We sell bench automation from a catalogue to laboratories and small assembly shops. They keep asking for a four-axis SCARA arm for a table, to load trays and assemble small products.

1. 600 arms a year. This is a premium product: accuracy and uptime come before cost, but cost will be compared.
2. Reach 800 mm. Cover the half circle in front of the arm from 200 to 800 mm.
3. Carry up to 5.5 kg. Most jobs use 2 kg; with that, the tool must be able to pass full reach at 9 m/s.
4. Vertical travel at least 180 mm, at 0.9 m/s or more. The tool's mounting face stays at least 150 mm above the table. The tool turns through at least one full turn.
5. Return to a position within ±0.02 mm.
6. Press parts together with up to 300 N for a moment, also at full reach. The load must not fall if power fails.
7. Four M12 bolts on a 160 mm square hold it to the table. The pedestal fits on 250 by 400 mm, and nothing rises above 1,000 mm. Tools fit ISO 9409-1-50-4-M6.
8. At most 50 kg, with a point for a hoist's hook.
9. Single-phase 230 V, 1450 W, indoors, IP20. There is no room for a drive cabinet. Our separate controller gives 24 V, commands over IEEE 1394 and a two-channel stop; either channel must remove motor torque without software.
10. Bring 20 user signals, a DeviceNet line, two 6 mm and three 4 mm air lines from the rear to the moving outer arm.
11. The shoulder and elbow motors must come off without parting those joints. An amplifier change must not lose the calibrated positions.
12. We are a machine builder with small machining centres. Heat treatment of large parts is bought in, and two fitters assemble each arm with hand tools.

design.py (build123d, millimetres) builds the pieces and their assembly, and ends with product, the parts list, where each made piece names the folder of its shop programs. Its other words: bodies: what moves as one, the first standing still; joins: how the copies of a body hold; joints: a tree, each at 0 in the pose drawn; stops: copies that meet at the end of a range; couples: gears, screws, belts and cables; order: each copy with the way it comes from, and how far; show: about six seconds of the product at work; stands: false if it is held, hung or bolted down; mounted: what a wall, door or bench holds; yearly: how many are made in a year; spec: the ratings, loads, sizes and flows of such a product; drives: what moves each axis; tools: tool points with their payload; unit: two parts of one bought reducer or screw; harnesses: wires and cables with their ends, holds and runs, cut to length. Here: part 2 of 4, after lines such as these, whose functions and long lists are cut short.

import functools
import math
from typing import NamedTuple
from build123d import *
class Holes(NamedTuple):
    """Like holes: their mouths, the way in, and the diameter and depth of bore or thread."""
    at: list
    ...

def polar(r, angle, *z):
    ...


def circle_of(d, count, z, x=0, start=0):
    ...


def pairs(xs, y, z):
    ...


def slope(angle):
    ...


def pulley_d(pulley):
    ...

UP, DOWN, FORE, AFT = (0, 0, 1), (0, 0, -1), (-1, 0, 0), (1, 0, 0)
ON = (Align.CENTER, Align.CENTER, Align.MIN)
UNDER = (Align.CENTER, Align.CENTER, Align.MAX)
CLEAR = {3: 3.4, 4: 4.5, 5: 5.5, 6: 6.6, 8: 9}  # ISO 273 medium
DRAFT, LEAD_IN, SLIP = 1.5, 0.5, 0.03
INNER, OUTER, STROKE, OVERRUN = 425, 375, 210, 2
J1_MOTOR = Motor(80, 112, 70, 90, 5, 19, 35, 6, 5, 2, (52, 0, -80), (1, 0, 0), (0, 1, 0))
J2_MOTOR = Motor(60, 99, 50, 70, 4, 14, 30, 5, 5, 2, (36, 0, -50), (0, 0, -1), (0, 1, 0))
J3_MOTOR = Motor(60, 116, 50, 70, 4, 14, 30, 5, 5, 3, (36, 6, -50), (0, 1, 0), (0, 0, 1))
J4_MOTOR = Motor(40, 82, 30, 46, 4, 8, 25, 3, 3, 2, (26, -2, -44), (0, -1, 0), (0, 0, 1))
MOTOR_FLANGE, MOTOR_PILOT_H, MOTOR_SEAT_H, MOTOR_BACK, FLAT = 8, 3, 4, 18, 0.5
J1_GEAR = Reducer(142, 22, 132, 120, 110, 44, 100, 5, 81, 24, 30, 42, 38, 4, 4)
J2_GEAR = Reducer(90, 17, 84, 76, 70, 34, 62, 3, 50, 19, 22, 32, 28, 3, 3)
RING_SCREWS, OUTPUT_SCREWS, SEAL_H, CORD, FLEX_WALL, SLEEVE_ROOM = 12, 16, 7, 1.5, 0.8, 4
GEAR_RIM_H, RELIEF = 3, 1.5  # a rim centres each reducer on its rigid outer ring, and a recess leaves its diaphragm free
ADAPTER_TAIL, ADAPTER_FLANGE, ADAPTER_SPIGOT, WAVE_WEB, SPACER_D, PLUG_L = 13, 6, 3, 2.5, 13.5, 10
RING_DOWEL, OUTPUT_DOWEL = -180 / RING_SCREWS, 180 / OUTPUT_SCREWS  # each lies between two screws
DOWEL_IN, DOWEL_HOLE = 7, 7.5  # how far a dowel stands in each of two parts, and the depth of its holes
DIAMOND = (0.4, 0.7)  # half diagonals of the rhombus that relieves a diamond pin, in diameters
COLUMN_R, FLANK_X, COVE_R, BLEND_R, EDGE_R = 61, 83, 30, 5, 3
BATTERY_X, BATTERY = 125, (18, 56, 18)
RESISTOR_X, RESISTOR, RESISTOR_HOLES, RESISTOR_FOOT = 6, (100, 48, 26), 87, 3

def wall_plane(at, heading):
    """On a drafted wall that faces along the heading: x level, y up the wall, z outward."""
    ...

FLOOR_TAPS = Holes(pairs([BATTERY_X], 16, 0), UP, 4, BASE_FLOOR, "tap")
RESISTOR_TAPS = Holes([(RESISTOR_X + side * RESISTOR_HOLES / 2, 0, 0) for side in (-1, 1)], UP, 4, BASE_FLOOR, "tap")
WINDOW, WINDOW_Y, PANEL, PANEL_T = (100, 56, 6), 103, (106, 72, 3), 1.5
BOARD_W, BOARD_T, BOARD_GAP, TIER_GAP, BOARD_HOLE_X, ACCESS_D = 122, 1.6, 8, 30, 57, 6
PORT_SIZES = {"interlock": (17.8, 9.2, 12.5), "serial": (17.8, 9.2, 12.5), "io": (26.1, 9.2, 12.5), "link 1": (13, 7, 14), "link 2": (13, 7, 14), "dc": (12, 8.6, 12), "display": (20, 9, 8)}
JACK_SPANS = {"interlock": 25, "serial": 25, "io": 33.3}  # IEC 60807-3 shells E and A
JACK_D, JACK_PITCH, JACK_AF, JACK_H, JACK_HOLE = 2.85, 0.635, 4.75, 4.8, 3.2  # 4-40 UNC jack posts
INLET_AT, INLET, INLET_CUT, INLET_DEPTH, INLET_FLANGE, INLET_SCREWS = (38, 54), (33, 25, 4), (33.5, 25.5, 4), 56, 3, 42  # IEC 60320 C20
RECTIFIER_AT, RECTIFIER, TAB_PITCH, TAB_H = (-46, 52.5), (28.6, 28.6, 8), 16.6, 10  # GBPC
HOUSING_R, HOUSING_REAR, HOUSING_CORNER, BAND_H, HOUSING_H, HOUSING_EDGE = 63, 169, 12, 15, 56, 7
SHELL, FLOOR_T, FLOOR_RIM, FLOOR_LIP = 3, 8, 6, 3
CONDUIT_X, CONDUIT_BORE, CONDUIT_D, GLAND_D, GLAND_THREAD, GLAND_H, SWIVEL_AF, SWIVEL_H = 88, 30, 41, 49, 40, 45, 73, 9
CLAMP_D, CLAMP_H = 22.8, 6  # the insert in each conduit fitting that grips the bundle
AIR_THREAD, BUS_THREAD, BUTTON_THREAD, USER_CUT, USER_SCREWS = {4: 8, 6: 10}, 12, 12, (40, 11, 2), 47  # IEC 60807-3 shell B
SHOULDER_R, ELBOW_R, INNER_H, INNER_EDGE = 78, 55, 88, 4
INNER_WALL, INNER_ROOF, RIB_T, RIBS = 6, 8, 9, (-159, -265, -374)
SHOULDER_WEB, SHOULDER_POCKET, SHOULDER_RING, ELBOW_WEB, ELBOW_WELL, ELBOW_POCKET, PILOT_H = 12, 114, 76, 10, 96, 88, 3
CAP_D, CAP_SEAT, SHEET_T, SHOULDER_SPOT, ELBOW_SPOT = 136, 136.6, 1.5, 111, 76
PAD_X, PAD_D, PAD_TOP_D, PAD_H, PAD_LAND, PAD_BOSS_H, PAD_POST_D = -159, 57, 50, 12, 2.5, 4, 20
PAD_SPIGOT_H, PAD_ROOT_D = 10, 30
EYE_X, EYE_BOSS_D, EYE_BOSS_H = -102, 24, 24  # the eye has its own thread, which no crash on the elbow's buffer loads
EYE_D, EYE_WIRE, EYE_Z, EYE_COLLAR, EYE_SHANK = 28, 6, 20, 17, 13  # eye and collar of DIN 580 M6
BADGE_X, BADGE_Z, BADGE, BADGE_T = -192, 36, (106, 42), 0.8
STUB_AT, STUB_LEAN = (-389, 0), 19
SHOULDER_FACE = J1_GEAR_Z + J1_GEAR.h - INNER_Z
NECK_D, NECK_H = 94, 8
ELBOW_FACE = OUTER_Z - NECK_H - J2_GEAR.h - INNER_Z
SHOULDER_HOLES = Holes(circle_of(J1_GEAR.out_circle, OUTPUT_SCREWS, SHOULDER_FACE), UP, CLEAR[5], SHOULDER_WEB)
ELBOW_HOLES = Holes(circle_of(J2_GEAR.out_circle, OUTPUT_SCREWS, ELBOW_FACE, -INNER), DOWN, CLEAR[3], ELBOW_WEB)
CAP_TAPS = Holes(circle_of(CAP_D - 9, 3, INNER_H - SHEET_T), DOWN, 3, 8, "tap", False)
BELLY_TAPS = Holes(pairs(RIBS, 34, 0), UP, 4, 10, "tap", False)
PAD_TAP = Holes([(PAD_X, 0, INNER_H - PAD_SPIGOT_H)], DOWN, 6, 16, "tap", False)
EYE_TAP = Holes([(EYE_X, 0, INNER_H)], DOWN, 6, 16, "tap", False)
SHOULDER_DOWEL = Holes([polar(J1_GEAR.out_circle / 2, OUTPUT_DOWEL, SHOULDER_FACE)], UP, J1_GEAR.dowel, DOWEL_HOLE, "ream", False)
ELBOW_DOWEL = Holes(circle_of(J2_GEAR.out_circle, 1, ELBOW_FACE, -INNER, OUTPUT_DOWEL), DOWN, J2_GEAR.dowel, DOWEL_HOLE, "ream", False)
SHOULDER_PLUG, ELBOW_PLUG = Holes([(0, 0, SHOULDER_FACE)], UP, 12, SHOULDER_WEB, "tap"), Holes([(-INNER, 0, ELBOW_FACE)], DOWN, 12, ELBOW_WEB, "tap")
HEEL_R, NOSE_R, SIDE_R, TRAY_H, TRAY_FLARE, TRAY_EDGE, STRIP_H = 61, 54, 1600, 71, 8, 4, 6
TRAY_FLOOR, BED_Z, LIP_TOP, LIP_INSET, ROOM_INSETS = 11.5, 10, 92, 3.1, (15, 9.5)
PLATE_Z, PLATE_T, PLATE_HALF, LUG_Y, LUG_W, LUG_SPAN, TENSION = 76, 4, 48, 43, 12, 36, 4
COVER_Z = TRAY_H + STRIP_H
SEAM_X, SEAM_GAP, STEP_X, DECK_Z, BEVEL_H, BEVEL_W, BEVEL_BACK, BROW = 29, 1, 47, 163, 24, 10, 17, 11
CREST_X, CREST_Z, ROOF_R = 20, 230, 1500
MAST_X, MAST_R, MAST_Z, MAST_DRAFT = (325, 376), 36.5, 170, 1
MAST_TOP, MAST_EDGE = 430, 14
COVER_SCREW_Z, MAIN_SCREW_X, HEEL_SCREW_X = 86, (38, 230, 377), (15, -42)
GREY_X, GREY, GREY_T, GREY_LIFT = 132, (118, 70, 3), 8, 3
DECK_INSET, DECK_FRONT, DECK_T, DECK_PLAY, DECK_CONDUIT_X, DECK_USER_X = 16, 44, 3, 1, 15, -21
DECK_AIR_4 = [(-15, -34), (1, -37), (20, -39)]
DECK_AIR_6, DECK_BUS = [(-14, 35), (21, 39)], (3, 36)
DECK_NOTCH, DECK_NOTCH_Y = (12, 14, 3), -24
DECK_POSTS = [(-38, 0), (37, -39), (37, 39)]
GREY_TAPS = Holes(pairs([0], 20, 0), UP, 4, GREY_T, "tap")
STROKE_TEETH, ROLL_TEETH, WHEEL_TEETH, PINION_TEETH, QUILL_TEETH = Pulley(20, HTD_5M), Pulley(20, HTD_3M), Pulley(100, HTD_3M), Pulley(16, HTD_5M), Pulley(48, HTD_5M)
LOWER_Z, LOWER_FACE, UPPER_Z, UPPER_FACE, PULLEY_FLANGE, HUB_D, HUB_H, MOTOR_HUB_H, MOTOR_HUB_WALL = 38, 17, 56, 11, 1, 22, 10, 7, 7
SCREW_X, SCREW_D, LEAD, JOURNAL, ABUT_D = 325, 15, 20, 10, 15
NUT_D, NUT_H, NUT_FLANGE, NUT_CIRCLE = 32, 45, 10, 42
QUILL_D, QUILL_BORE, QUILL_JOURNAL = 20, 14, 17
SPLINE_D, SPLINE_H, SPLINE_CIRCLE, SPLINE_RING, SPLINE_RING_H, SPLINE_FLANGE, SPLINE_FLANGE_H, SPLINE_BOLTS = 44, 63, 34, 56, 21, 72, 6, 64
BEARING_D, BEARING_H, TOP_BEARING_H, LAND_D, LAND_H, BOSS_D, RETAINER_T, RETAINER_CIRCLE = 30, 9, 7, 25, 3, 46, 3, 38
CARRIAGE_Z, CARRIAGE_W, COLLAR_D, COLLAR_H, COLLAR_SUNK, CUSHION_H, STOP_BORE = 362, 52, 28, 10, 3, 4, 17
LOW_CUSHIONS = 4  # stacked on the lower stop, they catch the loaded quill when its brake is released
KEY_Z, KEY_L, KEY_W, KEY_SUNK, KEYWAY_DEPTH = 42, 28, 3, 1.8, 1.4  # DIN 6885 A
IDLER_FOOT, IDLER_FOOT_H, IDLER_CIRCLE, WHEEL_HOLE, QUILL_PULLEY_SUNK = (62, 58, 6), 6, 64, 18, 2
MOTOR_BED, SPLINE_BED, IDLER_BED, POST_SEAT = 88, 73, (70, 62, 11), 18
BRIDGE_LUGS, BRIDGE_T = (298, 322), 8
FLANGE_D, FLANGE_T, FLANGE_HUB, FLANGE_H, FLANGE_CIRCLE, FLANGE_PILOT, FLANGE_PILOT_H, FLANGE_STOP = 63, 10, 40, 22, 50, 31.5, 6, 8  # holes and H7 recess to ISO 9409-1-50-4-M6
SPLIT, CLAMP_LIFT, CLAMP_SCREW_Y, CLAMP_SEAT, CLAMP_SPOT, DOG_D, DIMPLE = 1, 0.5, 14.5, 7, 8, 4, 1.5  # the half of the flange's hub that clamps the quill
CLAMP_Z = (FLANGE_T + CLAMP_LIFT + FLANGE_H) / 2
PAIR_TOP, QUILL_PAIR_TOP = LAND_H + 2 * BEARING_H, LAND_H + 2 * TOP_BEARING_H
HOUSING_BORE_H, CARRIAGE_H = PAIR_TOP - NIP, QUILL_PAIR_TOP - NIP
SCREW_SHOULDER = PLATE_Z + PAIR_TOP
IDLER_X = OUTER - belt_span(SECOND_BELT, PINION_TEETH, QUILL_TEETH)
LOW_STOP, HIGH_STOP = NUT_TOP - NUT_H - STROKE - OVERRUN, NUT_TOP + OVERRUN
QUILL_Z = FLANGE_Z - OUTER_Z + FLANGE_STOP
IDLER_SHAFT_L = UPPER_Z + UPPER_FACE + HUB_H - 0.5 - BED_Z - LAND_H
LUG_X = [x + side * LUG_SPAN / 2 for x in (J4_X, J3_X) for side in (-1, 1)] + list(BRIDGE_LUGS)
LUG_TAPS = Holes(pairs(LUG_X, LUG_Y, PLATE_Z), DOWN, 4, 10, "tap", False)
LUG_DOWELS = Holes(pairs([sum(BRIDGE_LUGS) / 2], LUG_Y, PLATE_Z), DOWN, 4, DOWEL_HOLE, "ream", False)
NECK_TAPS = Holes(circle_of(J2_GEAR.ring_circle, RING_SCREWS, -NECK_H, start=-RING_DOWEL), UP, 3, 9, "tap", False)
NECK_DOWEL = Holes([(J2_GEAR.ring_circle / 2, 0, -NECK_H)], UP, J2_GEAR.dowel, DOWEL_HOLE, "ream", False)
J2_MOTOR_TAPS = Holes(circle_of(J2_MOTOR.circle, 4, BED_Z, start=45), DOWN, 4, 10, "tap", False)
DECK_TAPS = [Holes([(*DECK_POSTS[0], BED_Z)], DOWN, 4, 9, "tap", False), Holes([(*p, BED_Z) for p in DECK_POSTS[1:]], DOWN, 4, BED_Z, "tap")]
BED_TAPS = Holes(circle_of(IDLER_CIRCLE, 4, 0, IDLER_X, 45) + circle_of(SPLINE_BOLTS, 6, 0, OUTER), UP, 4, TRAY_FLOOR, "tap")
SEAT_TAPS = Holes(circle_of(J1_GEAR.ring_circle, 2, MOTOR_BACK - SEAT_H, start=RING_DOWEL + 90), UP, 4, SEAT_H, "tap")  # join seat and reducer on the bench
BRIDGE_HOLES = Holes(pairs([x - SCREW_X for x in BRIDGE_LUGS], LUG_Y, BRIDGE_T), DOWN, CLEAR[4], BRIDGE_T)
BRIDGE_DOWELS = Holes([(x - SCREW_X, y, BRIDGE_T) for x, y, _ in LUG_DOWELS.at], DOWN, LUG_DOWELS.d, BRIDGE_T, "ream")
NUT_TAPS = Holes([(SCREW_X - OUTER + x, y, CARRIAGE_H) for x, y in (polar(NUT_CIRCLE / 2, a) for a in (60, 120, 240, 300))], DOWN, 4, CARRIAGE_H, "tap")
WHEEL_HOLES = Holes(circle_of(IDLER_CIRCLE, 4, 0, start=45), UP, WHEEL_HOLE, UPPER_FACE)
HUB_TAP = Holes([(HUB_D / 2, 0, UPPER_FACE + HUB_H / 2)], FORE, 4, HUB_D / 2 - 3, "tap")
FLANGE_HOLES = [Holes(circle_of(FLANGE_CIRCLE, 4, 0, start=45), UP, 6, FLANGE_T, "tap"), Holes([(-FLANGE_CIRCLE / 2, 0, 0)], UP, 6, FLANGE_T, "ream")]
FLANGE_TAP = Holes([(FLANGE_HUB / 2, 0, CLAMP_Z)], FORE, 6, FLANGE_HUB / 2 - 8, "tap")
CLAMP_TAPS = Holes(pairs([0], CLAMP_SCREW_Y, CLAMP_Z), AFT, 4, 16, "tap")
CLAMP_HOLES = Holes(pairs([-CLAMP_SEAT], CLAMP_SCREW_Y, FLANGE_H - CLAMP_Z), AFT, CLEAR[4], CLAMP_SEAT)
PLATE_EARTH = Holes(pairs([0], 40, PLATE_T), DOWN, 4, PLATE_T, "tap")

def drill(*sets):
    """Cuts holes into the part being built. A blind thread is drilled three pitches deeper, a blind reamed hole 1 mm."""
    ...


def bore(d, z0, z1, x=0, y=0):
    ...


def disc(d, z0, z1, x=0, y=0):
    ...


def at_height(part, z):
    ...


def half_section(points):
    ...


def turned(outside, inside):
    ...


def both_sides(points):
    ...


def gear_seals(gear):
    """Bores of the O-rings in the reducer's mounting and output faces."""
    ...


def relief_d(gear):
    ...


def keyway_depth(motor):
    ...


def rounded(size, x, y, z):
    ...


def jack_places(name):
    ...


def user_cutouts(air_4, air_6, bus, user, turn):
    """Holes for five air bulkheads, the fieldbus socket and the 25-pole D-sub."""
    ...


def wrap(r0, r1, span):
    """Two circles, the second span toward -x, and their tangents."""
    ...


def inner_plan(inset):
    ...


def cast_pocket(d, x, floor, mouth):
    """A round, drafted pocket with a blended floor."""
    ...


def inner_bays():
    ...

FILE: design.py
@functools.cache
def inner_casting():
    with BuildPart() as bays:
        extrude(inner_bays(), INNER_H - INNER_ROOF, taper=DRAFT)
        boss_h = EYE_BOSS_H - INNER_ROOF / 2  # the eye's boss hangs from the roof and ends inside it
        with Locations((EYE_X, 0, INNER_H - EYE_BOSS_H)):
            Cone(EYE_BOSS_D / 2, EYE_BOSS_D / 2 + boss_h * slope(DRAFT), boss_h, align=ON, mode=Mode.SUBTRACT)
        fillet(at_height(bays, INNER_H - INNER_ROOF), EDGE_R)
    with BuildPart() as casting:
        extrude(inner_plan(0), INNER_H, taper=DRAFT)
        fillet(at_height(casting, INNER_H), INNER_EDGE)
        add(bays.part, mode=Mode.SUBTRACT)
        add(cast_pocket(SHOULDER_POCKET, 0, SHOULDER_FACE + SHOULDER_WEB + 2, INNER_H), mode=Mode.SUBTRACT)
        add(cast_pocket(ELBOW_POCKET, -INNER, ELBOW_FACE - ELBOW_WEB - 2, 0), mode=Mode.SUBTRACT)
    return casting.part


def make_inner_link():
    web = SHOULDER_FACE + SHOULDER_WEB
    with BuildPart() as link:
        add(inner_casting())
        bore(J1_GEAR.out_d, 0, SHOULDER_FACE)
        bore(SHOULDER_SPOT, web, web + 10)
        bore(CAP_SEAT, INNER_H - SHEET_T, INNER_H)
        bore(ELBOW_WELL, ELBOW_FACE + PILOT_H, INNER_H, -INNER)
        bore(J2_GEAR.out_d, ELBOW_FACE, INNER_H, -INNER)
        bore(ELBOW_SPOT, 0, ELBOW_FACE - ELBOW_WEB, -INNER)
        bore(PAD_POST_D, INNER_H - PAD_SPIGOT_H, INNER_H, PAD_X)
        chamfer(link.faces().sort_by(Axis.Z)[0].outer_wire().edges(), LEAD_IN)
        for z, d in ((0, J1_GEAR.out_d), (ELBOW_FACE + PILOT_H, J2_GEAR.out_d), (INNER_H, PAD_POST_D)):
            chamfer(rim(link, z, d), LEAD_IN)
        drill(SHOULDER_HOLES, ELBOW_HOLES, SHOULDER_DOWEL, ELBOW_DOWEL, SHOULDER_PLUG, ELBOW_PLUG, CAP_TAPS, BELLY_TAPS, PAD_TAP, EYE_TAP)
    return link.part


def rim(part, z, d):
    return at_height(part, z).filter_by(GeomType.CIRCLE).filter_by(lambda e: abs(2 * e.radius - d) < 0.01)


def make_shoulder_cap():
    with BuildPart() as cap:
        disc(CAP_D, 0, SHEET_T)
        for x, y, _ in CAP_TAPS.at:
            bore(CLEAR[3], 0, SHEET_T, x, y)
    return cap.part


def make_belly_cover():
    with BuildPart() as cover:
        with BuildSketch() as plan:
            add(inner_plan(3))
            Circle(SHOULDER_RING - 3, mode=Mode.SUBTRACT)
            split(bisect_by=Plane.YZ.offset(20 - SHOULDER_RING), keep=Keep.BOTTOM)
            fillet(plan.vertices().group_by(Axis.X)[-1], EDGE_R)
        extrude(amount=SHEET_T)
        for x, y, _ in BELLY_TAPS.at:
            bore(CLEAR[4], 0, SHEET_T, x, y)
        bore(8, 0, SHEET_T, *STUB_AT)
    return cover.part


def make_badge():
    with BuildPart() as badge:
        with BuildSketch():
            SlotOverall(*BADGE)
        extrude(amount=BADGE_T)
    return badge.part


POST_SUNK = PAD_SPIGOT_H - 0.5
BUFFER_POST_STEPS = [(PAD_POST_D - SLIP, POST_SUNK), (PAD_D + 1, PAD_BOSS_H), (PAD_POST_D, PAD_H)], [(CLEAR[PAD_TAP.d], POST_SUNK + PAD_BOSS_H + PAD_H)]


def make_buffer_post():
    with BuildPart() as post:
        revolve(turned(*BUFFER_POST_STEPS), Axis.Z)
    return post.part


def buffer_coring():
    """The seat, stretched over the post, and the ring groove that keeps the walls even"""
    post, mid = PAD_POST_D / 2, (PAD_POST_D + PAD_TOP_D) / 4 + 1
    with BuildPart() as hollow:
        revolve(half_section([(0, 0), (post - 0.1, 0), (post - 0.3, PAD_H), (0, PAD_H)]), Axis.Z)
        revolve(half_section([(mid - 2.5, 0), (mid + 4, 0), (mid + 2, PAD_H - 5), (mid - 2, PAD_H - 5)]), Axis.Z)
        fillet(at_height(hollow, PAD_H - 5), 1.5)
    return hollow.part


def make_elbow_buffer():
    with BuildPart() as pad:
        revolve(half_section([(0, 0), (PAD_D / 2, 0), (PAD_D / 2, PAD_LAND), (PAD_TOP_D / 2, PAD_H), (0, PAD_H)]), Axis.Z)
        fillet(rim(pad, PAD_H, PAD_TOP_D), EDGE_R)
        add(buffer_coring(), mode=Mode.SUBTRACT)
    return pad.part


# ---------------------------------------------------------------- outer link
SIDE_X = (OUTER ** 2 + (SIDE_R - HEEL_R) ** 2 - (SIDE_R - NOSE_R) ** 2) / (2 * OUTER)  # centre of the flank's arc, tangent to heel and nose
SIDE_Y = math.sqrt((SIDE_R - HEEL_R) ** 2 - SIDE_X ** 2)
SEAM = Plane((SEAM_X, 0, (COVER_Z + DECK_Z) / 2), z_dir=(1, 0, slope(1)))
GREY_TILT = math.degrees(math.asin((GREY_X - CREST_X) / ROOF_R))
GREY_PLACE = Pos(CREST_X, 0, CREST_Z - ROOF_R) * Rot(0, GREY_TILT, 0) * Pos(0, 0, ROOF_R)


def outer_plan(inset, z):
    centre, r = Vector(SIDE_X, -SIDE_Y), SIDE_R - inset
    heel, waist, nose = (centre + (Vector(x, 0) - centre).normalized() * r for x in (0, SIDE_X, OUTER))
    with BuildSketch(Plane.XY.offset(z)) as plan:
        with BuildLine():
            ThreePointArc(heel, (inset - HEEL_R, 0), (heel.X, -heel.Y))
            ThreePointArc(*[(p.X, -p.Y) for p in (heel, waist, nose)])
            ThreePointArc((nose.X, -nose.Y), (OUTER + NOSE_R - inset, 0), nose)
            ThreePointArc(nose, waist, heel)
        make_face()
    return plan.sketch


def cover_screw_plane(x, side):
    inset = (COVER_SCREW_Z - COVER_Z) * slope(DRAFT)
    cx, cy, r = (SIDE_X, -side * SIDE_Y, SIDE_R - inset) if x > 0 else (0, 0, HEEL_R - inset)
    heading = side * math.degrees(math.acos(max((x - cx) / r, -1)))
    return wall_plane(Vector(cx, cy, COVER_SCREW_Z) + Vector(polar(r, heading)), heading)


MAIN_SCREWS = [cover_screw_plane(x, side) for x in MAIN_SCREW_X for side in (-1, 1)]
HEEL_SCREWS = [cover_screw_plane(x, side) for x in HEEL_SCREW_X for side in (-1, 1)] + [cover_screw_plane(-HEEL_R, 1)]
LIP_TAPS = [Holes([tuple(p.offset(-SHELL).origin)], tuple(-p.z_dir), 4, 8, "tap") for p in MAIN_SCREWS + HEEL_SCREWS]
HEEL_HOLES = [Holes([tuple(p.origin)], tuple(-p.z_dir), CLEAR[4], SHELL + 1) for p in HEEL_SCREWS]
MAIN_HOLES = [Holes([tuple(p.origin)], tuple(-p.z_dir), CLEAR[4], SHELL + 1) for p in MAIN_SCREWS + [Plane(GREY_PLACE * Pos(p)) for p in GREY_TAPS.at]]


@functools.cache
def outer_room():
    with BuildPart() as room:
        extrude(outer_plan(ROOM_INSETS[1], LIP_TOP), TRAY_FLOOR - LIP_TOP, taper=math.degrees(math.atan2(ROOM_INSETS[0] - ROOM_INSETS[1], LIP_TOP - TRAY_FLOOR)))
        fillet(at_height(room, TRAY_FLOOR), EDGE_R)
        root = LUG_W + 2 * (PLATE_Z - BED_Z) * slope(DRAFT)
        with BuildSketch(Plane.XY.offset(BED_Z)):
            with Locations(*pairs(LUG_X[:-2], LUG_Y + 15, 0)):
                SlotCenterToCenter(30, root, rotation=90)
            with Locations(*pairs([sum(BRIDGE_LUGS) / 2], LUG_Y + 15, 0)):
                RectangleRounded(BRIDGE_LUGS[1] - BRIDGE_LUGS[0] + root, 30 + root, root / 2)
        extrude(amount=PLATE_Z + 2 - BED_Z, taper=DRAFT, mode=Mode.SUBTRACT)
    return room.part


@functools.cache
def outer_casting():
    with BuildPart() as tray:
        extrude(outer_plan(0, TRAY_H), -TRAY_H, taper=math.degrees(math.atan2(TRAY_FLARE, TRAY_H)))
        fillet(at_height(tray, 0), TRAY_EDGE)
        extrude(outer_plan(LIP_INSET, TRAY_H), LIP_TOP - TRAY_H, taper=DRAFT)
        add(outer_room(), mode=Mode.SUBTRACT)
    return tray.part


def lug_tops():
    return rounded((LUG_X[-1] - LUG_X[0] + 3 * LUG_W, 2 * PLATE_HALF + 1, 11), (LUG_X[0] + LUG_X[-1]) / 2, 0, PLATE_Z)


def make_outer_link():
    neck_end, relief = -NECK_H - GEAR_RIM_H, RELIEF - NECK_H
    with BuildPart() as link:
        add(outer_casting())
        disc(NECK_D, neck_end, 0)
        bore(J2_GEAR.d, neck_end, -NECK_H)
        bore(relief_d(J2_GEAR), neck_end, relief)
        bore(MOTOR_BED, BED_Z, BED_Z + 5)
        bore(SPLINE_BED, BED_Z, BED_Z + 5, OUTER)
        for x, y in DECK_POSTS[1:]:
            bore(POST_SEAT, BED_Z, BED_Z + 5, x, y)
        extrude(rounded(IDLER_BED, IDLER_X, 0, BED_Z), 5, mode=Mode.SUBTRACT)
        extrude(lug_tops(), LIP_TOP - PLATE_Z, mode=Mode.SUBTRACT)
        bore(J2_MOTOR.pilot, BED_Z - MOTOR_SEAT_H, BED_Z)
        bore(J2_GEAR.sleeve_d + SLEEVE_ROOM, neck_end, BED_Z)
        bore(J2_GEAR.seal_d, relief, relief + SEAL_H)
        bore(SPLINE_RING, 0, BED_Z, OUTER)
        for z, d in ((BED_Z, J2_MOTOR.pilot), (BED_Z, SPLINE_RING), (relief, J2_GEAR.seal_d), (neck_end, J2_GEAR.d)):
            chamfer(rim(link, z, d), LEAD_IN)
        drill(LUG_TAPS, LUG_DOWELS, NECK_TAPS, NECK_DOWEL, J2_MOTOR_TAPS, *DECK_TAPS, BED_TAPS, *LIP_TAPS)
    return link.part


def seam_strip(cut, keep):
    with BuildPart() as strip:
        extrude(outer_plan(-0.3, 0), STRIP_H)
        extrude(outer_plan(SHELL, 0), STRIP_H, mode=Mode.SUBTRACT)
        split(bisect_by=Plane.YZ.offset(cut + (DECK_Z - COVER_Z) / 2 * slope(1)), keep=keep)
    return strip.part


def make_main_seam_strip():
    return seam_strip(SEAM_X, Keep.TOP)


def make_elbow_seam_strip():
    return seam_strip(SEAM_X - SEAM_GAP, Keep.BOTTOM)


def step_section(y, inset, bevels):
    """Side view of the step down to the deck; it grows toward the flanks, which gives the bevel."""
    x, z = STEP_X + inset + bevels * BEVEL_BACK, DECK_Z - inset - bevels * BEVEL_H
    with BuildSketch(Plane.XZ.offset(y)) as section:
        Polygon((-100, z), (x, z), (x + (300 - z) * slope(2), 300), (-100, 300), align=None)
        fillet(section.vertices().sort_by_distance((x, z))[0], x - STEP_X + 2)
    return section.sketch


@functools.cache
def cover_body(inset):
    """The main cover's outer body, or with the wall as inset the room inside."""
    edge = math.sqrt(SIDE_R ** 2 - (SIDE_X - SEAM_X) ** 2) - SIDE_Y - (DECK_Z - COVER_Z) * slope(DRAFT) - BEVEL_W - 0.7 * inset
    with BuildPart() as mast:
        with BuildSketch(Plane.XY.offset(MAST_Z)):
            with Locations((sum(MAST_X) / 2, 0)):
                SlotCenterToCenter(MAST_X[1] - MAST_X[0], 2 * (MAST_R - inset))
        extrude(amount=MAST_TOP - MAST_Z - inset, taper=MAST_DRAFT)
        fillet(at_height(mast, MAST_TOP - inset), MAST_EDGE - inset)
    with BuildPart() as body:
        extrude(outer_plan(inset, COVER_Z), CREST_Z, taper=DRAFT)
        with Locations((CREST_X, 0, CREST_Z - ROOF_R)):
            Cylinder(ROOF_R - inset, 200, rotation=(90, 0, 0), mode=Mode.INTERSECT)
        roof = body.faces().sort_by(Axis.Z)[-1]
        chamfer(roof.edges(), BEVEL_W - 0.3 * inset, BEVEL_H - 0.8 * inset, reference=roof)
        loft([step_section(side * (edge + k * BEVEL_W), inset, k) for side, k in ((-1, 2), (-1, 0), (1, 0), (1, 2))], ruled=True, mode=Mode.SUBTRACT)
        with Locations(Location((STEP_X + 2 + BROW + 1.4 * inset, 0, CREST_Z), (0, -45, 0))):
            Box(6 * BROW, 200, 2 * BROW, align=ON, mode=Mode.SUBTRACT)
        add(mast.part)
        split(bisect_by=SEAM, keep=Keep.TOP)
    return body.part


def deck_plan(grow, z):
    with BuildSketch(Plane.XY.offset(z)) as plan:
        add(outer_plan(DECK_INSET - grow, 0))
        split(bisect_by=Plane.YZ.offset(DECK_FRONT + grow), keep=Keep.BOTTOM)
        fillet(plan.vertices().group_by(Axis.X)[-1], EDGE_R + grow)
    return plan.sketch


def deck_opening():
    with BuildPart() as opening:
        extrude(deck_plan(DECK_PLAY, DECK_Z - SHELL - 1), SHELL + 2, taper=DRAFT)
    return opening.part


def make_main_cover():
    with BuildPart() as cover:
        add(cover_body(0))
        add(cover_body(SHELL), mode=Mode.SUBTRACT)
        add(deck_opening(), mode=Mode.SUBTRACT)
        drill(*MAIN_HOLES)
    return cover.part


@functools.cache
def heel_body(inset):
    with BuildPart() as body:
        extrude(outer_plan(inset, COVER_Z), DECK_Z - COVER_Z - inset, taper=DRAFT)
        top = body.faces().sort_by(Axis.Z)[-1]
        chamfer(top.edges(), BEVEL_W - 0.3 * inset, BEVEL_H - 0.8 * inset, reference=top)
        split(bisect_by=SEAM.offset(-SEAM_GAP), keep=Keep.BOTTOM)
    return body.part


def make_elbow_cover():
    with BuildPart() as cover:
        add(heel_body(0))
        add(heel_body(SHELL), mode=Mode.SUBTRACT)
        add(deck_opening(), mode=Mode.SUBTRACT)
        drill(*HEEL_HOLES)
    return cover.part


def make_grey_plate():
    with BuildPart() as plate:
        extrude(rounded(GREY, 0, 0, 0), GREY_T)
        chamfer(at_height(plate, GREY_T), LEAD_IN)
        drill(GREY_TAPS)
    return plate.part


def make_connector_deck():
    with BuildPart() as deck:
        extrude(deck_plan(0, 0), DECK_T)
        extrude(user_cutouts(DECK_AIR_4, DECK_AIR_6, DECK_BUS, (DECK_USER_X, 0), 90), DECK_T, mode=Mode.SUBTRACT)
        bore(GLAND_THREAD + 0.4, 0, DECK_T, DECK_CONDUIT_X)
        extrude(rounded(DECK_NOTCH, DECK_FRONT, DECK_NOTCH_Y, 0), DECK_T, mode=Mode.SUBTRACT)
        for x, y in DECK_POSTS:
            bore(CLEAR[4], 0, DECK_T, x, y)
    return deck.part


# ---------------------------------------------------------------- stroke and roll drives
def plate_taps(motor):
    return Holes(circle_of(motor.circle, 4, PLATE_T, start=45), DOWN, 4, PLATE_T, "tap")


def motor_plate(motor, *holes):
    """Slides on its slots to tension the belt."""
    with BuildPart() as plate:
        with BuildSketch():
            RectangleRounded(max(motor.side + 2, LUG_SPAN + 18), 2 * PLATE_HALF, EDGE_R)
            Circle(motor.pilot / 2 + 0.1, mode=Mode.SUBTRACT)
            with GridLocations(LUG_SPAN, 2 * LUG_Y, 2, 2):
                SlotCenterToCenter(TENSION, CLEAR[4], mode=Mode.SUBTRACT)
        extrude(amount=PLATE_T)
        drill(plate_taps(motor), *holes)
    return plate.part


def make_stroke_motor_plate():
    return motor_plate(J3_MOTOR)


def make_roll_motor_plate():
    return motor_plate(J4_MOTOR, PLATE_EARTH)


def retainer_taps(top):
    return Holes(circle_of(RETAINER_CIRCLE, 4, top, start=45), DOWN, 3, 8, "tap", False)


def bearing_seat(part, top):
    """Seat for a pair of bearings, with the land that they stop on and the retainer's threads."""
    bore(LAND_D, 0, top)
    bore(BEARING_D, LAND_H, top)
    chamfer(rim(part, top, BEARING_D), LEAD_IN)
    drill(retainer_taps(top))


def make_bearing_retainer():
    with BuildPart() as ring:
        disc(BOSS_D, 0, RETAINER_T)
        bore(LAND_D, 0, RETAINER_T)
        for x, y, _ in retainer_taps(0).at:
            bore(CLEAR[3], 0, RETAINER_T, x, y)
    return ring.part


def idler_slots():
    with BuildSketch() as slots:
        with PolarLocations(IDLER_CIRCLE / 2, 4, 45, rotate=False):
            SlotCenterToCenter(TENSION, CLEAR[4])
    return slots.sketch


def make_idler_housing():
    with BuildPart() as housing:
        extrude(rounded(IDLER_FOOT, 0, 0, 0), IDLER_FOOT_H)
        extrude(idler_slots(), IDLER_FOOT_H, mode=Mode.SUBTRACT)
        disc(BOSS_D, 0, HOUSING_BORE_H)
        bearing_seat(housing, HOUSING_BORE_H)
    return housing.part


def bridge_plan():
    back, front = BRIDGE_LUGS[0] - SCREW_X - 7, BOSS_D / 2 + 1
    with BuildSketch() as plan:
        Polygon(*both_sides([(back, PLATE_HALF), (5, PLATE_HALF), (front, BOSS_D / 2)]), align=None)
        fillet(plan.vertices(), BLEND_R)
    return plan.sketch


def make_screw_bridge():
    with BuildPart() as bridge:
        extrude(bridge_plan(), BRIDGE_T)
        disc(BOSS_D, 0, HOUSING_BORE_H)
        bearing_seat(bridge, HOUSING_BORE_H)
        drill(BRIDGE_HOLES, BRIDGE_DOWELS)
    return bridge.part


def carriage_plan():
    return wrap(BOSS_D / 2, CARRIAGE_W / 2, OUTER - SCREW_X)


def make_connecting_plate():
    with BuildPart() as plate:
        extrude(carriage_plan(), CARRIAGE_H)
        bore(NUT_D, 0, CARRIAGE_H, SCREW_X - OUTER)
        chamfer(rim(plate, CARRIAGE_H, NUT_D), LEAD_IN)
        bearing_seat(plate, CARRIAGE_H)
        drill(NUT_TAPS)
    return plate.part


def grooves(pulley):
    width, depth = pulley.belt.groove_w, pulley.belt.groove_depth
    with BuildSketch() as pattern:
        with PolarLocations(pulley_d(pulley) / 2 - depth + width, pulley.teeth):
            SlotOverall(2 * width, width)
    return pattern.sketch


SCREW_PULLEY_STEPS = [(pulley_d(STROKE_TEETH), UPPER_FACE), (HUB_D, HUB_H), (ABUT_D, PLATE_Z + LAND_H - UPPER_Z - UPPER_FACE - HUB_H)], [(JOURNAL, PLATE_Z + LAND_H - UPPER_Z)]
WHEEL_STEPS = [(pulley_d(WHEEL_TEETH), UPPER_FACE), (HUB_D, HUB_H)], [(JOURNAL, UPPER_FACE + HUB_H)]
QUILL_PULLEY_STEPS = [(pulley_d(QUILL_TEETH), LOWER_FACE), (SPLINE_D, 6)], [(SPLINE_D, QUILL_PULLEY_SUNK), (QUILL_D + 3, LOWER_FACE + 6 - QUILL_PULLEY_SUNK)]
IDLER_SHAFT_STEPS = [(ABUT_D, 2), (JOURNAL - 0.01, IDLER_SHAFT_L)], []
COLLAR_STEPS = [(COLLAR_D, COLLAR_H)], [(SCREW_D, COLLAR_SUNK), (CLEAR[6], COLLAR_H - COLLAR_SUNK)]
STOP_H = LOW_STOP - LOW_CUSHIONS * CUSHION_H - SCREW_SHOULDER
STOP_STEPS = [(BOSS_D, RETAINER_T), (COLLAR_D, STOP_H - RETAINER_T)], [(LAND_D, 1), (STOP_BORE, STOP_H - 1)]
STOP_HOLES = Holes(retainer_taps(0).at, UP, CLEAR[3], RETAINER_T)
FLANGE_STEPS = [(FLANGE_D, FLANGE_T), (FLANGE_HUB, FLANGE_H - FLANGE_T)], [(FLANGE_PILOT, FLANGE_PILOT_H), (QUILL_BORE, FLANGE_STOP - FLANGE_PILOT_H), (QUILL_D, FLANGE_H - FLANGE_STOP)]
QUILL_PULLEY_HOLES = Holes(circle_of(SPLINE_CIRCLE, 6, QUILL_PULLEY_SUNK), UP, CLEAR[4], LOWER_FACE + 6 - QUILL_PULLEY_SUNK)
IDLER_TAP = Holes([(0, 0, IDLER_SHAFT_L + 2)], DOWN, 5, 10, "tap", False)
KEY_PLANE = Plane((JOURNAL / 2 - KEY_SUNK, 0, KEY_Z + KEY_L / 2 - BED_Z - LAND_H + 2), x_dir=UP, z_dir=AFT)


def make_screw_pulley():
    with BuildPart() as pulley:
        revolve(turned(*SCREW_PULLEY_STEPS), Axis.Z)
        extrude(grooves(STROKE_TEETH), UPPER_FACE, mode=Mode.SUBTRACT)
        drill(HUB_TAP)
    return pulley.part


def make_idler_pulley():
    with BuildPart() as pulley:
        revolve(turned(*WHEEL_STEPS), Axis.Z)
        extrude(grooves(WHEEL_TEETH), UPPER_FACE, mode=Mode.SUBTRACT)
        Box(JOURNAL / 2 + KEYWAY_DEPTH, KEY_W, UPPER_FACE + HUB_H, align=(Align.MIN, Align.CENTER, Align.MIN), mode=Mode.SUBTRACT)
        drill(WHEEL_HOLES)  # the driver reaches the housing's screws through the four large holes
    return pulley.part


def make_quill_pulley():
    with BuildPart() as pulley:
        revolve(turned(*QUILL_PULLEY_STEPS), Axis.Z)
        extrude(grooves(QUILL_TEETH), LOWER_FACE, mode=Mode.SUBTRACT)
        drill(QUILL_PULLEY_HOLES)
    return pulley.part


def flat(d, z0, z1):
    with Locations((d / 2 - FLAT, 0, z0)):
        Box(2, d, z1 - z0, align=(Align.MIN, Align.CENTER, Align.MIN), mode=Mode.SUBTRACT)


def make_idler_shaft():
    with BuildPart() as shaft:
        revolve(turned(*IDLER_SHAFT_STEPS), Axis.Z)
        with BuildSketch(KEY_PLANE):
            SlotOverall(KEY_L, KEY_W)
        extrude(amount=KEY_W, mode=Mode.SUBTRACT)
        drill(IDLER_TAP)
    return shaft.part


def make_stroke_collar():
    """Upper end of the stroke, screwed onto the ball screw's end."""
    with BuildPart() as collar:
        revolve(turned(*COLLAR_STEPS), Axis.Z)
    return collar.part


def make_stroke_stop():
    """Lower end of the stroke; its flange is the retainer of the ball screw's bearings."""
    with BuildPart() as stop:
        revolve(turned(*STOP_STEPS), Axis.Z)
        drill(STOP_HOLES)
    return stop.part


def make_stroke_cushion():
    with BuildPart() as cushion:
        disc(COLLAR_D, 0, CUSHION_H)
        bore(STOP_BORE, 0, CUSHION_H)
    return cushion.part


def make_tool_flange():
    with BuildPart() as flange:
        revolve(turned(*FLANGE_STEPS), Axis.Z)
        with Locations((0, 0, FLANGE_T)):
            Box(FLANGE_HUB, FLANGE_D, FLANGE_H, align=(Align.MAX, Align.CENTER, Align.MIN), mode=Mode.SUBTRACT)
        drill(*FLANGE_HOLES, FLANGE_TAP, CLAMP_TAPS)
    return flange.part


CLAMP_STEPS = [(FLANGE_HUB, FLANGE_H - FLANGE_T - CLAMP_LIFT)], [(QUILL_D, FLANGE_H - FLANGE_T - CLAMP_LIFT)]


def make_flange_clamp():
    """Two M4 screws draw it across the open split onto the quill with 9 kN, which holds 27 N m and 2.7 kN."""
    with BuildPart() as clamp:
        revolve(turned(*CLAMP_STEPS), Axis.Z)
        split(bisect_by=Plane.YZ.offset(-SPLIT), keep=Keep.BOTTOM)
        with BuildSketch(Plane.YZ.offset(-CLAMP_SEAT)):
            with Locations(*[(y + math.copysign(CLAMP_SPOT / 2, y), z) for _, y, z in CLAMP_HOLES.at]):
                SlotCenterToCenter(CLAMP_SPOT, CLAMP_SPOT)
        extrude(amount=-FLANGE_HUB / 2, mode=Mode.SUBTRACT)
        drill(CLAMP_HOLES)
    return clamp.part


# ---------------------------------------------------------------- bought parts
HEAD_D, KEY_AF = {3: 5.5, 4: 7, 5: 8.5, 6: 10}, {3: 2.5, 4: 3, 5: 4, 6: 5}

SOCKETS = [(13.8, 9.6, 9), (12.9, 6.9, 6), (6.9, 3.9, 6)]  # Mini-Fit 2x3, Micro-Fit 2x4 and 2x1
SOCKET_PITCH = 16
POST_L, DECK_POST_L = BAND_H + HOUSING_H - SHELL - FLOOR_T, DECK_Z - DECK_T - BED_Z
WASHER_T, SCREW_NUT_H = 0.8, 8
SCREW_FOOT, SCREW_TOP = UPPER_Z - SCREW_NUT_H - 2 - SCREW_SHOULDER, HIGH_STOP + CUSHION_H + COLLAR_SUNK - SCREW_SHOULDER
SCREW_END_TAP = Holes([(0, 0, SCREW_TOP)], DOWN, 6, 11, "tap", False)


def hexagon(af, z0, z1, mode=Mode.ADD, sides=6):
    with BuildSketch(Plane.XY.offset(z0)) as flats:
        RegularPolygon(af / 2, sides, major_radius=False, rotation=22.5 * (sides == 8))
    extrude(flats.sketch, z1 - z0, mode=mode)


@functools.cache
def cap_screw(m, length):
    with BuildPart() as screw:
        disc(m, -length, 0)
        disc(HEAD_D[m], 0, m)
        hexagon(KEY_AF[m], 0.45 * m, m, Mode.SUBTRACT)
    return screw.part


@functools.cache
def washer_screw(length):
    """M4 socket screw with a captive washer."""
    with BuildPart() as screw:
        add(Pos(0, 0, WASHER_T) * cap_screw(4, length))
        disc(9, 0, WASHER_T)
    return screw.part


def make_idler_key():
    with BuildPart() as key:
        with BuildSketch():
            SlotOverall(KEY_L - 0.2, KEY_W - 0.01)
        extrude(amount=KEY_W)
    return key.part


@functools.cache
def button_screw(m, length):
    with BuildPart() as screw:
        with BuildSketch(Plane.XZ):
            with BuildLine():
                Polyline((0.42 * m, 0.55 * m), (0, 0.55 * m), (0, -length), (m / 2, -length), (m / 2, 0), (0.95 * m, 0), (0.95 * m, 0.1 * m))
                RadiusArc((0.42 * m, 0.55 * m), (0.95 * m, 0.1 * m), m)
            make_face()
        revolve(axis=Axis.Z)
        hexagon(0.625 * m, 0.2 * m, m, Mode.SUBTRACT)
    return screw.part


@functools.cache
def set_screw(m, length):
    with BuildPart() as screw:
        revolve(half_section([(0, -length), (0.35 * m, -length), (m / 2, 0.15 * m - length), (m / 2, 0), (0, 0)]), Axis.Z)
        hexagon(m / 2, -m / 2, 0, Mode.SUBTRACT)
    return screw.part


DOG_SCREW_L, DOG_L = 12, 3  # ISO 4028 M6


def make_flange_set_screw():
    """Its dog point stands in the quill's dimple: it clocks the flange, and keeps it on if the clamp is slack."""
    with BuildPart() as screw:
        add(set_screw(FLANGE_TAP.d, DOG_SCREW_L - DOG_L))
        disc(DOG_D, -DOG_SCREW_L, DOG_L - DOG_SCREW_L)
    return screw.part


@functools.cache
def dowel(d, length):
    with BuildPart() as pin:
        disc(d, 0, length)
        chamfer(pin.edges().filter_by(GeomType.CIRCLE), d / 10)
    return pin.part


@functools.cache
def diamond_pin(d, length):
    """Its head is relieved along x, toward the pilot or round dowel that centres the part, so that it only clocks it."""
    x, y = (d * k for k in DIAMOND)
    with BuildPart() as pin:
        with BuildSketch(Plane.XY.offset(length)):
            Circle((d - SLIP) / 2)
            Polygon((x, 0), (0, y), (-x, 0), (0, -y), align=None, mode=Mode.INTERSECT)
        extrude(amount=-DOWEL_IN)
        disc(d, 0, length - DOWEL_IN)
        add(dowel(d, length), mode=Mode.INTERSECT)
    return pin.part


def ring(outside, inside, h):
    with BuildPart() as part:
        disc(outside, 0, h)
        bore(inside, 0, h)
    return part.part


@functools.cache
def bearing_rings(d, width):
    race = d + 0.32 * (BEARING_D - d)
    return ring(race, d, width), ring(BEARING_D, race + 0.6, width)


@functools.cache
def hex_nut(m, af, h):
    with BuildPart() as nut:
        hexagon(af, 0, h)
        bore(m, 0, h)
    return nut.part


@functools.cache
def spacer(m, af, length, stud):
    with BuildPart() as post:
        hexagon(af, 0, length)
        disc(m, -stud, 0)
        bore(m, length - 2.25 * m, length)
    return post.part


def o_ring(d):
    with BuildPart() as seal:
        Torus((d + CORD) / 2, CORD / 2)
    return seal.part


def lip_seal(gear):
    r, outer = gear.sleeve_d / 2, gear.seal_d / 2
    with BuildPart() as seal:
        revolve(half_section([(r + 1, 0), (outer, 0), (outer, SEAL_H), (outer - 1.5, SEAL_H), (outer - 1.5, 1.5), (r + 2.5, 1.5), (r + 2.5, 6), (r + 1, 6), (r, 5), (r, 4.5), (r + 1, 2)]), Axis.Z)
    return seal.part


def socket_plane(motor, k):
    row = Vector(motor.socket_row)
    return Plane(Vector(motor.socket_at) + row * (SOCKET_PITCH * (k - (motor.sockets - 1) / 2)), x_dir=row, z_dir=motor.socket_out)


def stator(motor):
    """Flange face on z = 0, shaft toward +z; the encoder, and any brake, lie under the end cap."""
    cap, core = 22, motor.length / 2
    with BuildPart() as case:
        Box(motor.side, motor.side, motor.length - cap, align=UNDER)
        Cylinder(motor.circle / 2 + motor.screw + 1, motor.length, align=UNDER, mode=Mode.INTERSECT)
        with BuildSketch(Plane.XY.offset(-MOTOR_FLANGE)):
            with PolarLocations(motor.circle / 2 + 10, 4, 45):
                SlotCenterToCenter(20, HEAD_D[motor.screw] + 1.5)
        extrude(amount=-motor.length, mode=Mode.SUBTRACT)
        disc(motor.circle - HEAD_D[motor.screw] - 4, -motor.length, cap - motor.length)
        chamfer(at_height(case, -motor.length), 2)
        disc(motor.pilot - SLIP, 0, MOTOR_PILOT_H)
        with Locations(socket_plane(motor, (motor.sockets - 1) / 2)):
            Box(SOCKET_PITCH * motor.sockets, 13, 13, align=UNDER)
        for k, (along, across, deep) in enumerate(SOCKETS[:motor.sockets]):
            with Locations(socket_plane(motor, k)):
                Box(along + 0.4, across + 0.4, deep + 0.2, align=UNDER, mode=Mode.SUBTRACT)
        drill(Holes(circle_of(motor.circle, 4, 0, start=45), DOWN, CLEAR[motor.screw], MOTOR_FLANGE))
        bore(motor.shaft + 0.06, -core - 20, MOTOR_PILOT_H)
        bore(motor.side / 2 + 1, -core - 10.1, -11.9)
    return case.part


def shaft_tap(motor):
    return Holes([(0, 0, motor.reach)], DOWN, motor.end_screw, 2.5 * motor.end_screw + 0.5, "tap", False)


def rotor(motor):
    with BuildPart() as shaft:
        disc(motor.shaft - 0.02, -motor.length / 2 - 19, motor.reach)
        disc(motor.side / 2, -motor.length / 2 - 10, -12)
        with Locations((0, 0, motor.reach - 2)):
            Box(keyway_depth(motor) - 0.3, motor.key - 2 * SLIP, motor.reach - 10, align=(Align.MIN, Align.CENTER, Align.MAX))
        drill(shaft_tap(motor))
    return shaft.part


def o_ring_groove(d, z):
    revolve(half_section([(d / 2 - 0.3, z), (d / 2 + CORD + 0.3, z), (d / 2 + CORD + 0.3, z + 0.8 * CORD), (d / 2 - 0.3, z + 0.8 * CORD)]), Axis.Z, mode=Mode.SUBTRACT)


def flexspline(gear):
    """The hat-shaped flexible spline with the crossed roller bearing's outer ring."""
    r, rim, race, mid = gear.flex_d / 2, (gear.d - SLIP) / 2, gear.race_d / 2 + 0.03, gear.ring_h / 2 + 2
    with BuildPart() as hat:
        revolve(half_section([(r - FLEX_WALL, 0), (rim, 0), (rim, gear.ring_h), (race, gear.ring_h), (race, mid + 3), (race - 3, mid), (race, mid - 3), (race, 3), (r, 3), (r, gear.h - 1), (r - FLEX_WALL, gear.h - 1)]), Axis.Z)
        o_ring_groove(gear_seals(gear)[0], 0)
        drill(Holes(circle_of(gear.ring_circle, RING_SCREWS, 0), UP, CLEAR[gear.screw], gear.ring_h), Holes([polar(gear.ring_circle / 2, RING_DOWEL, 0)], UP, gear.dowel, DOWEL_HOLE))
        if gear is J1_GEAR:
            for x, y, _ in SEAT_TAPS.at:
                bore(CLEAR[SEAT_TAPS.d], 0, gear.ring_h, x, y)
    return hat.part


def output_taps(gear):
    return Holes(circle_of(gear.out_circle, OUTPUT_SCREWS, gear.h), DOWN, gear.screw, 2 * gear.screw + 1, "tap", False)


def circular_spline(gear):
    """The rigid ring with the crossed roller bearing's inner ring."""
    r, race, mid = gear.flex_d / 2, gear.race_d / 2, gear.ring_h / 2 + 2
    with BuildPart() as output:
        revolve(half_section([(r + 2, 4), (race, 4), (race, mid - 3), (race - 3, mid), (race, mid + 3), (race, gear.ring_h), ((gear.out_d - SLIP) / 2, gear.ring_h), ((gear.out_d - SLIP) / 2, gear.h), (r + 0.1, gear.h), (r + 0.1, gear.wave_z + 2), (r + 2, gear.wave_z + 2)]), Axis.Z)
        o_ring_groove(gear_seals(gear)[1], gear.h - 0.8 * CORD)
        drill(output_taps(gear), Holes([polar(gear.out_circle / 2, OUTPUT_DOWEL, gear.h)], DOWN, gear.dowel, DOWEL_IN))
    return output.part


def wave_generator(gear):
    """Cam and thin ball bearing; its web shuts the adapter's bore."""
    with BuildPart() as cam:
        disc(gear.flex_d - 2 * FLEX_WALL - 0.2, gear.wave_z + 2, gear.h - 2)
        disc(gear.flex_d - 12, gear.wave_z, gear.wave_z + 2)
        bore(gear.flex_d - 14, gear.wave_z + ADAPTER_FLANGE, gear.h)
        bore(gear.sleeve_d, gear.wave_z, gear.wave_z + ADAPTER_FLANGE - WAVE_WEB)
        bore(CLEAR[J1_MOTOR.end_screw], gear.wave_z, gear.h)
        drill(Holes(circle_of(gear.wave_circle, 4, gear.wave_z, start=45), UP, CLEAR[gear.wave_screw], ADAPTER_FLANGE))
    return cam.part


def flanged_pulley(teeth, face, shaft):
    with BuildPart() as pulley:
        disc(pulley_d(teeth), 0, face)
        extrude(grooves(teeth), face, mode=Mode.SUBTRACT)
        for z in (-PULLEY_FLANGE, face):
            disc(pulley_d(teeth) + 5, z, z + PULLEY_FLANGE)
        bore(shaft, -20, 20)
    return pulley.part


def shaft_end(motor):
    return PLATE_Z + PLATE_T - motor.reach


def motor_pulley(teeth, motor):
    """Keyed. The set screw lies in the hub, off the belt's track; a washer on the shaft's end keeps the pulley on."""
    with BuildPart() as pulley:
        add(flanged_pulley(teeth, UPPER_FACE, motor.shaft))
        disc(motor.shaft + 2 * MOTOR_HUB_WALL, UPPER_FACE, UPPER_FACE + PULLEY_FLANGE + MOTOR_HUB_H)
        disc(motor.shaft + MOTOR_HUB_WALL, shaft_end(motor) - UPPER_Z, 0)
        bore(motor.shaft, -20, 20)
        Box(keyway_depth(motor), motor.key, 40, align=(Align.MIN, Align.CENTER, Align.CENTER), mode=Mode.SUBTRACT)
        drill(pulley_tap(motor))
    return pulley.part


def make_idler_pinion():
    with BuildPart() as pinion:
        add(flanged_pulley(PINION_TEETH, LOWER_FACE, JOURNAL))
        disc(ABUT_D, BED_Z + PAIR_TOP - LOWER_Z, 0)
        bore(JOURNAL, -20, 20)
        Box(JOURNAL / 2 + KEYWAY_DEPTH, KEY_W, 40, align=(Align.MIN, Align.CENTER, Align.CENTER), mode=Mode.SUBTRACT)
    return pinion.part


def pulley_tap(motor):
    return Holes([(0, motor.shaft / 2 + MOTOR_HUB_WALL, UPPER_FACE + PULLEY_FLANGE + MOTOR_HUB_H / 2)], (0, -1, 0), 4, MOTOR_HUB_WALL + 1, "tap")


def belt(front_teeth, rear_teeth, span, face):
    """The belt's back, from the front pulley's axis toward -x; its teeth aren't drawn"""
    radii = pulley_d(front_teeth) / 2, pulley_d(rear_teeth) / 2
    with BuildPart() as band:
        extrude(wrap(*(r + front_teeth.belt.back for r in radii), span), face - 2)
        extrude(wrap(*radii, span), face - 2, mode=Mode.SUBTRACT)
    return band.part


def make_ball_screw():
    """Origin at the shoulder that stands on the bearings; its ends are machined to order, and its ball track isn't drawn"""
    with BuildPart() as screw:
        disc(SCREW_D - SLIP, 0, SCREW_TOP)
        disc(JOURNAL - 0.01, SCREW_FOOT, 0)
        drill(SCREW_END_TAP)
        flat(JOURNAL, UPPER_Z + UPPER_FACE - SCREW_SHOULDER, UPPER_Z + UPPER_FACE + HUB_H - SCREW_SHOULDER)
    return screw.part


def make_ball_nut():
    with BuildPart() as nut:
        disc(CARRIAGE_W, 0, NUT_FLANGE)
        Box(NUT_D + 2, CARRIAGE_W + 2, NUT_FLANGE, align=ON, mode=Mode.INTERSECT)
        disc(NUT_D - SLIP, NUT_FLANGE - NUT_H, 0)
        bore(SCREW_D + 0.05, -NUT_H, NUT_FLANGE)
        for x, y, _ in NUT_TAPS.at:
            bore(CLEAR[4], 0, NUT_FLANGE, x + OUTER - SCREW_X, y)
    return nut.part


def ball_tracks(d):
    with BuildSketch() as tracks:
        with PolarLocations(QUILL_D / 2 + 0.4, 3, 60):
            Circle(d / 2)
    return tracks.sketch


QUILL_L = CARRIAGE_Z + LAND_H - QUILL_Z
LOCKNUT_H = 10


def make_quill():
    top = QUILL_L + 2 * TOP_BEARING_H + LOCKNUT_H + 1
    with BuildPart() as quill:
        disc(QUILL_D - 0.02, 0, QUILL_L)
        extrude(ball_tracks(3.2), QUILL_L, mode=Mode.SUBTRACT)
        disc(QUILL_JOURNAL, QUILL_L, top)
        bore(QUILL_BORE, 0, QUILL_L - 10)
        bore(QUILL_BORE - 2, 0, top)
        drill(Holes([(QUILL_D / 2, 0, CLAMP_Z - FLANGE_STOP)], FORE, DOG_D + 0.1, DIMPLE))
    return quill.part


SPLINE_TOP = LOWER_Z + QUILL_PULLEY_SUNK - BED_Z
SPLINE_TAPS = Holes(circle_of(SPLINE_CIRCLE, 6, SPLINE_TOP), DOWN, 4, 11, "tap", False)


def make_spline_nut():
    with BuildPart() as nut:
        with BuildSketch(Plane.XY.offset(SPLINE_TOP)):
            Circle((SPLINE_D - SLIP) / 2)
            Circle(QUILL_D / 2 + 0.02, mode=Mode.SUBTRACT)
            add(ball_tracks(3.14))
        extrude(amount=-SPLINE_H)
        add(Pos(0, 0, -10) * ring(SPLINE_D + 5, SPLINE_D - 1, 11))
        drill(SPLINE_TAPS)
    return nut.part


def make_spline_bearing():
    with BuildPart() as outer:
        disc(SPLINE_FLANGE, 0, SPLINE_FLANGE_H)
        disc(SPLINE_RING - SLIP, SPLINE_FLANGE_H - SPLINE_RING_H, 0)
        bore(SPLINE_D + 0.04, -SPLINE_RING_H, SPLINE_FLANGE_H)
        bore(SPLINE_D + 5.06, -10.03, 1.03)
        drill(Holes(circle_of(SPLINE_BOLTS, 6, 0), UP, CLEAR[4], SPLINE_FLANGE_H))
    return outer.part


def make_quill_locknut():
    with BuildPart() as nut:
        disc(28, RETAINER_T + 1, LOCKNUT_H)
        with PolarLocations(14, 4):
            Box(4, 4, LOCKNUT_H, align=ON, mode=Mode.SUBTRACT)
        disc(21, 0, LOCKNUT_H)
        bore(QUILL_JOURNAL, 0, LOCKNUT_H)
    return nut.part


def make_eyebolt():
    with BuildPart() as eye:
        disc(EYE_TAP.d, -EYE_SHANK, 0)
        Cone(EYE_COLLAR / 2, 3.5, EYE_Z - EYE_D / 2 + 2, align=ON)
        with Locations((0, 0, EYE_Z)):
            Torus((EYE_D - EYE_WIRE) / 2, EYE_WIRE / 2, rotation=(90, 0, 0))
    return eye.part


def conduit_fitting(swivel):
    """Snap-in fitting with locking clips and a cable clamp. Its head swivels on its foot, but is drawn as one with it"""
    top = swivel + GLAND_H
    with BuildPart() as fitting:
        disc(GLAND_D - 2, 0, top)
        for z, turn in ((top - 12, 175), (top - 26, 255)):
            with BuildSketch(Plane.XZ.rotated((0, 0, turn))):
                with Locations((GLAND_D / 2 - 1, z)):
                    Rectangle(3, 8)
            revolve(axis=Axis.Z, revolution_arc=80)
        disc(GLAND_D, top - 4, top)
        hexagon(GLAND_D - 1, swivel, swivel + 13)
        if swivel:
            hexagon(SWIVEL_AF, 0, swivel, sides=8)
        disc(GLAND_THREAD, -10, 0)
        bore(CONDUIT_BORE, -10, 0)
        bore(CLAMP_D, 0, CLAMP_H)
        bore(CONDUIT_BORE, CLAMP_H, top)
        bore(CONDUIT_D, top - 30, top)
    return fitting.part


@functools.cache
def bulkhead(thread, af, high, passage):
    """Panel fitting: hexagon on z = 0, thread below."""
    with BuildPart() as fitting:
        hexagon(af, 0, high - 5)
        disc(af - 3, 0, high)
        disc(af, high - 3, high)
        disc(thread, -12, 0)
        if passage:
            bore(passage, -12, high)
    return fitting.part


def make_status_lamp():
    with BuildPart() as lamp:
        disc(12, 0, 7)
        fillet(at_height(lamp, 7), 1.5)
        disc(8, -18, 0)
    return lamp.part


def make_user_socket():
    """25-pole D-sub feed-through, flange on z = 0."""
    with BuildPart() as socket:
        extrude(rounded((53, 12.5, 1.5), 0, 0, 0), 1)
        extrude(rounded((38.5, 8, 2.5), 0, 0, 0), 7)
        extrude(rounded((USER_CUT[0] - 0.6, USER_CUT[1] - 0.6, 2), 0, 0, 0), -7)
        for side in (-1, 1):
            bore(3.1, 0, 1, side * USER_SCREWS / 2)
    return socket.part


HOOD_H, HOOD_FOOT, HOOD_EAR = 46, JACK_H - 2, 12


def make_user_plug():
    with BuildPart() as hood:
        with BuildSketch(Plane.XZ):
            Polygon(*[(y, z) for z, y in both_sides([(HOOD_FOOT, 26.5), (HOOD_EAR, 26.5), (HOOD_EAR, 20.5), (22, 20.5), (HOOD_H - 6, 10), (HOOD_H, 10)])], align=None)
        extrude(amount=7, both=True)
        chamfer(hood.faces().filter_by(Axis.Y).edges(), 1.5)
        extrude(rounded((39.5, 9, 3), 0, 0, 0), HOOD_FOOT)
        extrude(rounded((38.6, 8.1, 2.5), 0, 0, 0), 4, mode=Mode.SUBTRACT)
        for side in (-1, 1):
            bore(JACK_HOLE, 0, HOOD_EAR, side * USER_SCREWS / 2)
    return hood.part


JACKSCREW_L = 12.7


def make_jackscrew():
    with BuildPart() as screw:
        disc(JACK_D, -JACKSCREW_L, 0)
        disc(4.6, 0, JACK_D)
        hexagon(2.4, 1.3, JACK_D, Mode.SUBTRACT)
    return screw.part


@functools.cache
def jack_post(stud):
    with BuildPart() as post:
        hexagon(JACK_AF, 0, JACK_H)
        disc(JACK_D, -stud, 0)
        bore(JACK_D, 0.8, JACK_H)
    return post.part


PIGTAIL, PROBE, PROBE_Y = 9, (20, 10, 4), 14


def make_probe_plug():
    """A barb on the pigtail lies behind the grommet and takes the pull."""
    with BuildPart() as plug:
        revolve(half_section([(0, -79), (6, -79), (7, -78), (7, -71), (6, -71), (6, -69), (7, -69), (7, -55), (5, -30), (2.5, -30), (2.5, PIGTAIL - 3.5), (3.2, PIGTAIL - 3.5), (2.5, PIGTAIL), (0, PIGTAIL)]), Axis.Z)
    return plug.part


def make_temperature_probe():
    with BuildPart() as probe:
        Box(*PROBE, align=UNDER)
    return probe.part


def make_braking_resistor():
    length, width, high = RESISTOR
    with BuildPart() as resistor:
        Box(length, width, RESISTOR_FOOT, align=ON)
        Box(RESISTOR_HOLES - 14, width, high, align=ON)
        for x, _, _ in RESISTOR_TAPS.at:
            bore(CLEAR[4], 0, RESISTOR_FOOT, x - RESISTOR_X)
    return resistor.part


def make_grommet():
    with BuildPart() as grommet:
        disc(8, 0, SHEET_T)
        disc(12, -2, 0)
        disc(12, SHEET_T, SHEET_T + 2)
        Cylinder(2.45, 20, rotation=(0, STUB_LEAN, 0), mode=Mode.SUBTRACT)
    return grommet.part


TIE_H, TERMINAL, TERMINAL_PITCH = 6, (24, 16, 10), 3.5


def make_tool_terminal():
    with BuildPart() as block:
        Box(*TERMINAL, align=ON)
        with GridLocations(TERMINAL_PITCH, 8, 6, 2):
            Box(2, 3, TERMINAL[2] + 1, align=ON)
    return block.part


def make_cover_clip():
    with BuildPart() as clip:
        extrude(rounded((18, 10, 2), 0, 0, 0), 1.2)
        with BuildSketch(Plane.YZ):
            Polygon((-4, 1), (-4, 6), (3, 6), (4, 4.6), (2.5, 4.8), (-2.8, 4.8), (-2.8, 1), align=None)
        extrude(amount=5, both=True)
    return clip.part


def make_tie_mount():
    with BuildPart() as mount:
        Box(19, 19, 2, align=ON)
        Box(10, 5, TIE_H, align=ON)
        with Locations((0, 0, 2)):
            Box(6, 5, 2.5, align=ON, mode=Mode.SUBTRACT)
    return mount.part


def make_battery():
    with BuildPart() as pack:
        Box(*BATTERY, align=ON)
        fillet(pack.edges().filter_by(Axis.Y), 4)
    return pack.part


def make_battery_clip():
    w, length, h = BATTERY
    with BuildPart() as clip:
        Box(w + 4, length - 10, h + 7, align=ON)
        for width, z0, z1 in ((w, 5, h + 7), (9, 2, 5)):
            with Locations((0, 0, z0)):
                Box(width, length, z1 - z0, align=ON, mode=Mode.SUBTRACT)
        for _, y, _ in FLOOR_TAPS.at:
            bore(CLEAR[4], 0, 2, 0, y)
    return clip.part


@functools.cache
def port(name):
    """A socket that stands on the interface board and looks through the panel, drawn without contacts"""
    (w, h, high), flange = PORT_SIZES[name], BOARD_GAP - PANEL_T
    with BuildPart() as socket:
        extrude(rounded((w, h, 2), 0, 0, 0), high)
        if name in JACK_SPANS:
            extrude(rounded((JACK_SPANS[name] + 5.8, 12.5, 1), 0, 0, 0), flange)
        for x, _ in jack_places(name):
            bore(JACK_D, 1, flange, x)
        if name != "display":
            extrude(rounded((w - 2, h - 2, 1), 0, 0, high), -5, mode=Mode.SUBTRACT)
    return socket.part


INLET_TABS = {"L": (-9, 5), "N": (9, 5), "PE": (0, -7)}
RECTIFIER_TABS = {net: (u * TAB_PITCH / 2, v * TAB_PITCH / 2) for net, u, v in (("BUS_P", 1, 1), ("AC1", -1, 1), ("BUS_N", -1, -1), ("AC2", 1, -1))}


def make_mains_inlet():
    """Flange on z = 0; the filter's can and its 6.3 mm tabs lie behind it."""
    with BuildPart() as inlet:
        extrude(rounded((53, 30, 5), 0, 0, 0), INLET_FLANGE)
        extrude(rounded(INLET, 0, 0, 0), -INLET_DEPTH)
        extrude(rounded((29, 21, 3.5), 0, 0, INLET_FLANGE), -19, mode=Mode.SUBTRACT)
        with Locations((-6.5, 4, -16), (6.5, 4, -16), (0, -4, -16)):
            Box(5, 2, 15, align=ON)
        with Locations(*[(*p, -INLET_DEPTH) for p in INLET_TABS.values()]):
            Box(6.3, 0.8, TAB_H, align=UNDER)
        for side in (-1, 1):
            bore(CLEAR[3], 0, INLET_FLANGE, side * INLET_SCREWS / 2)
    return inlet.part
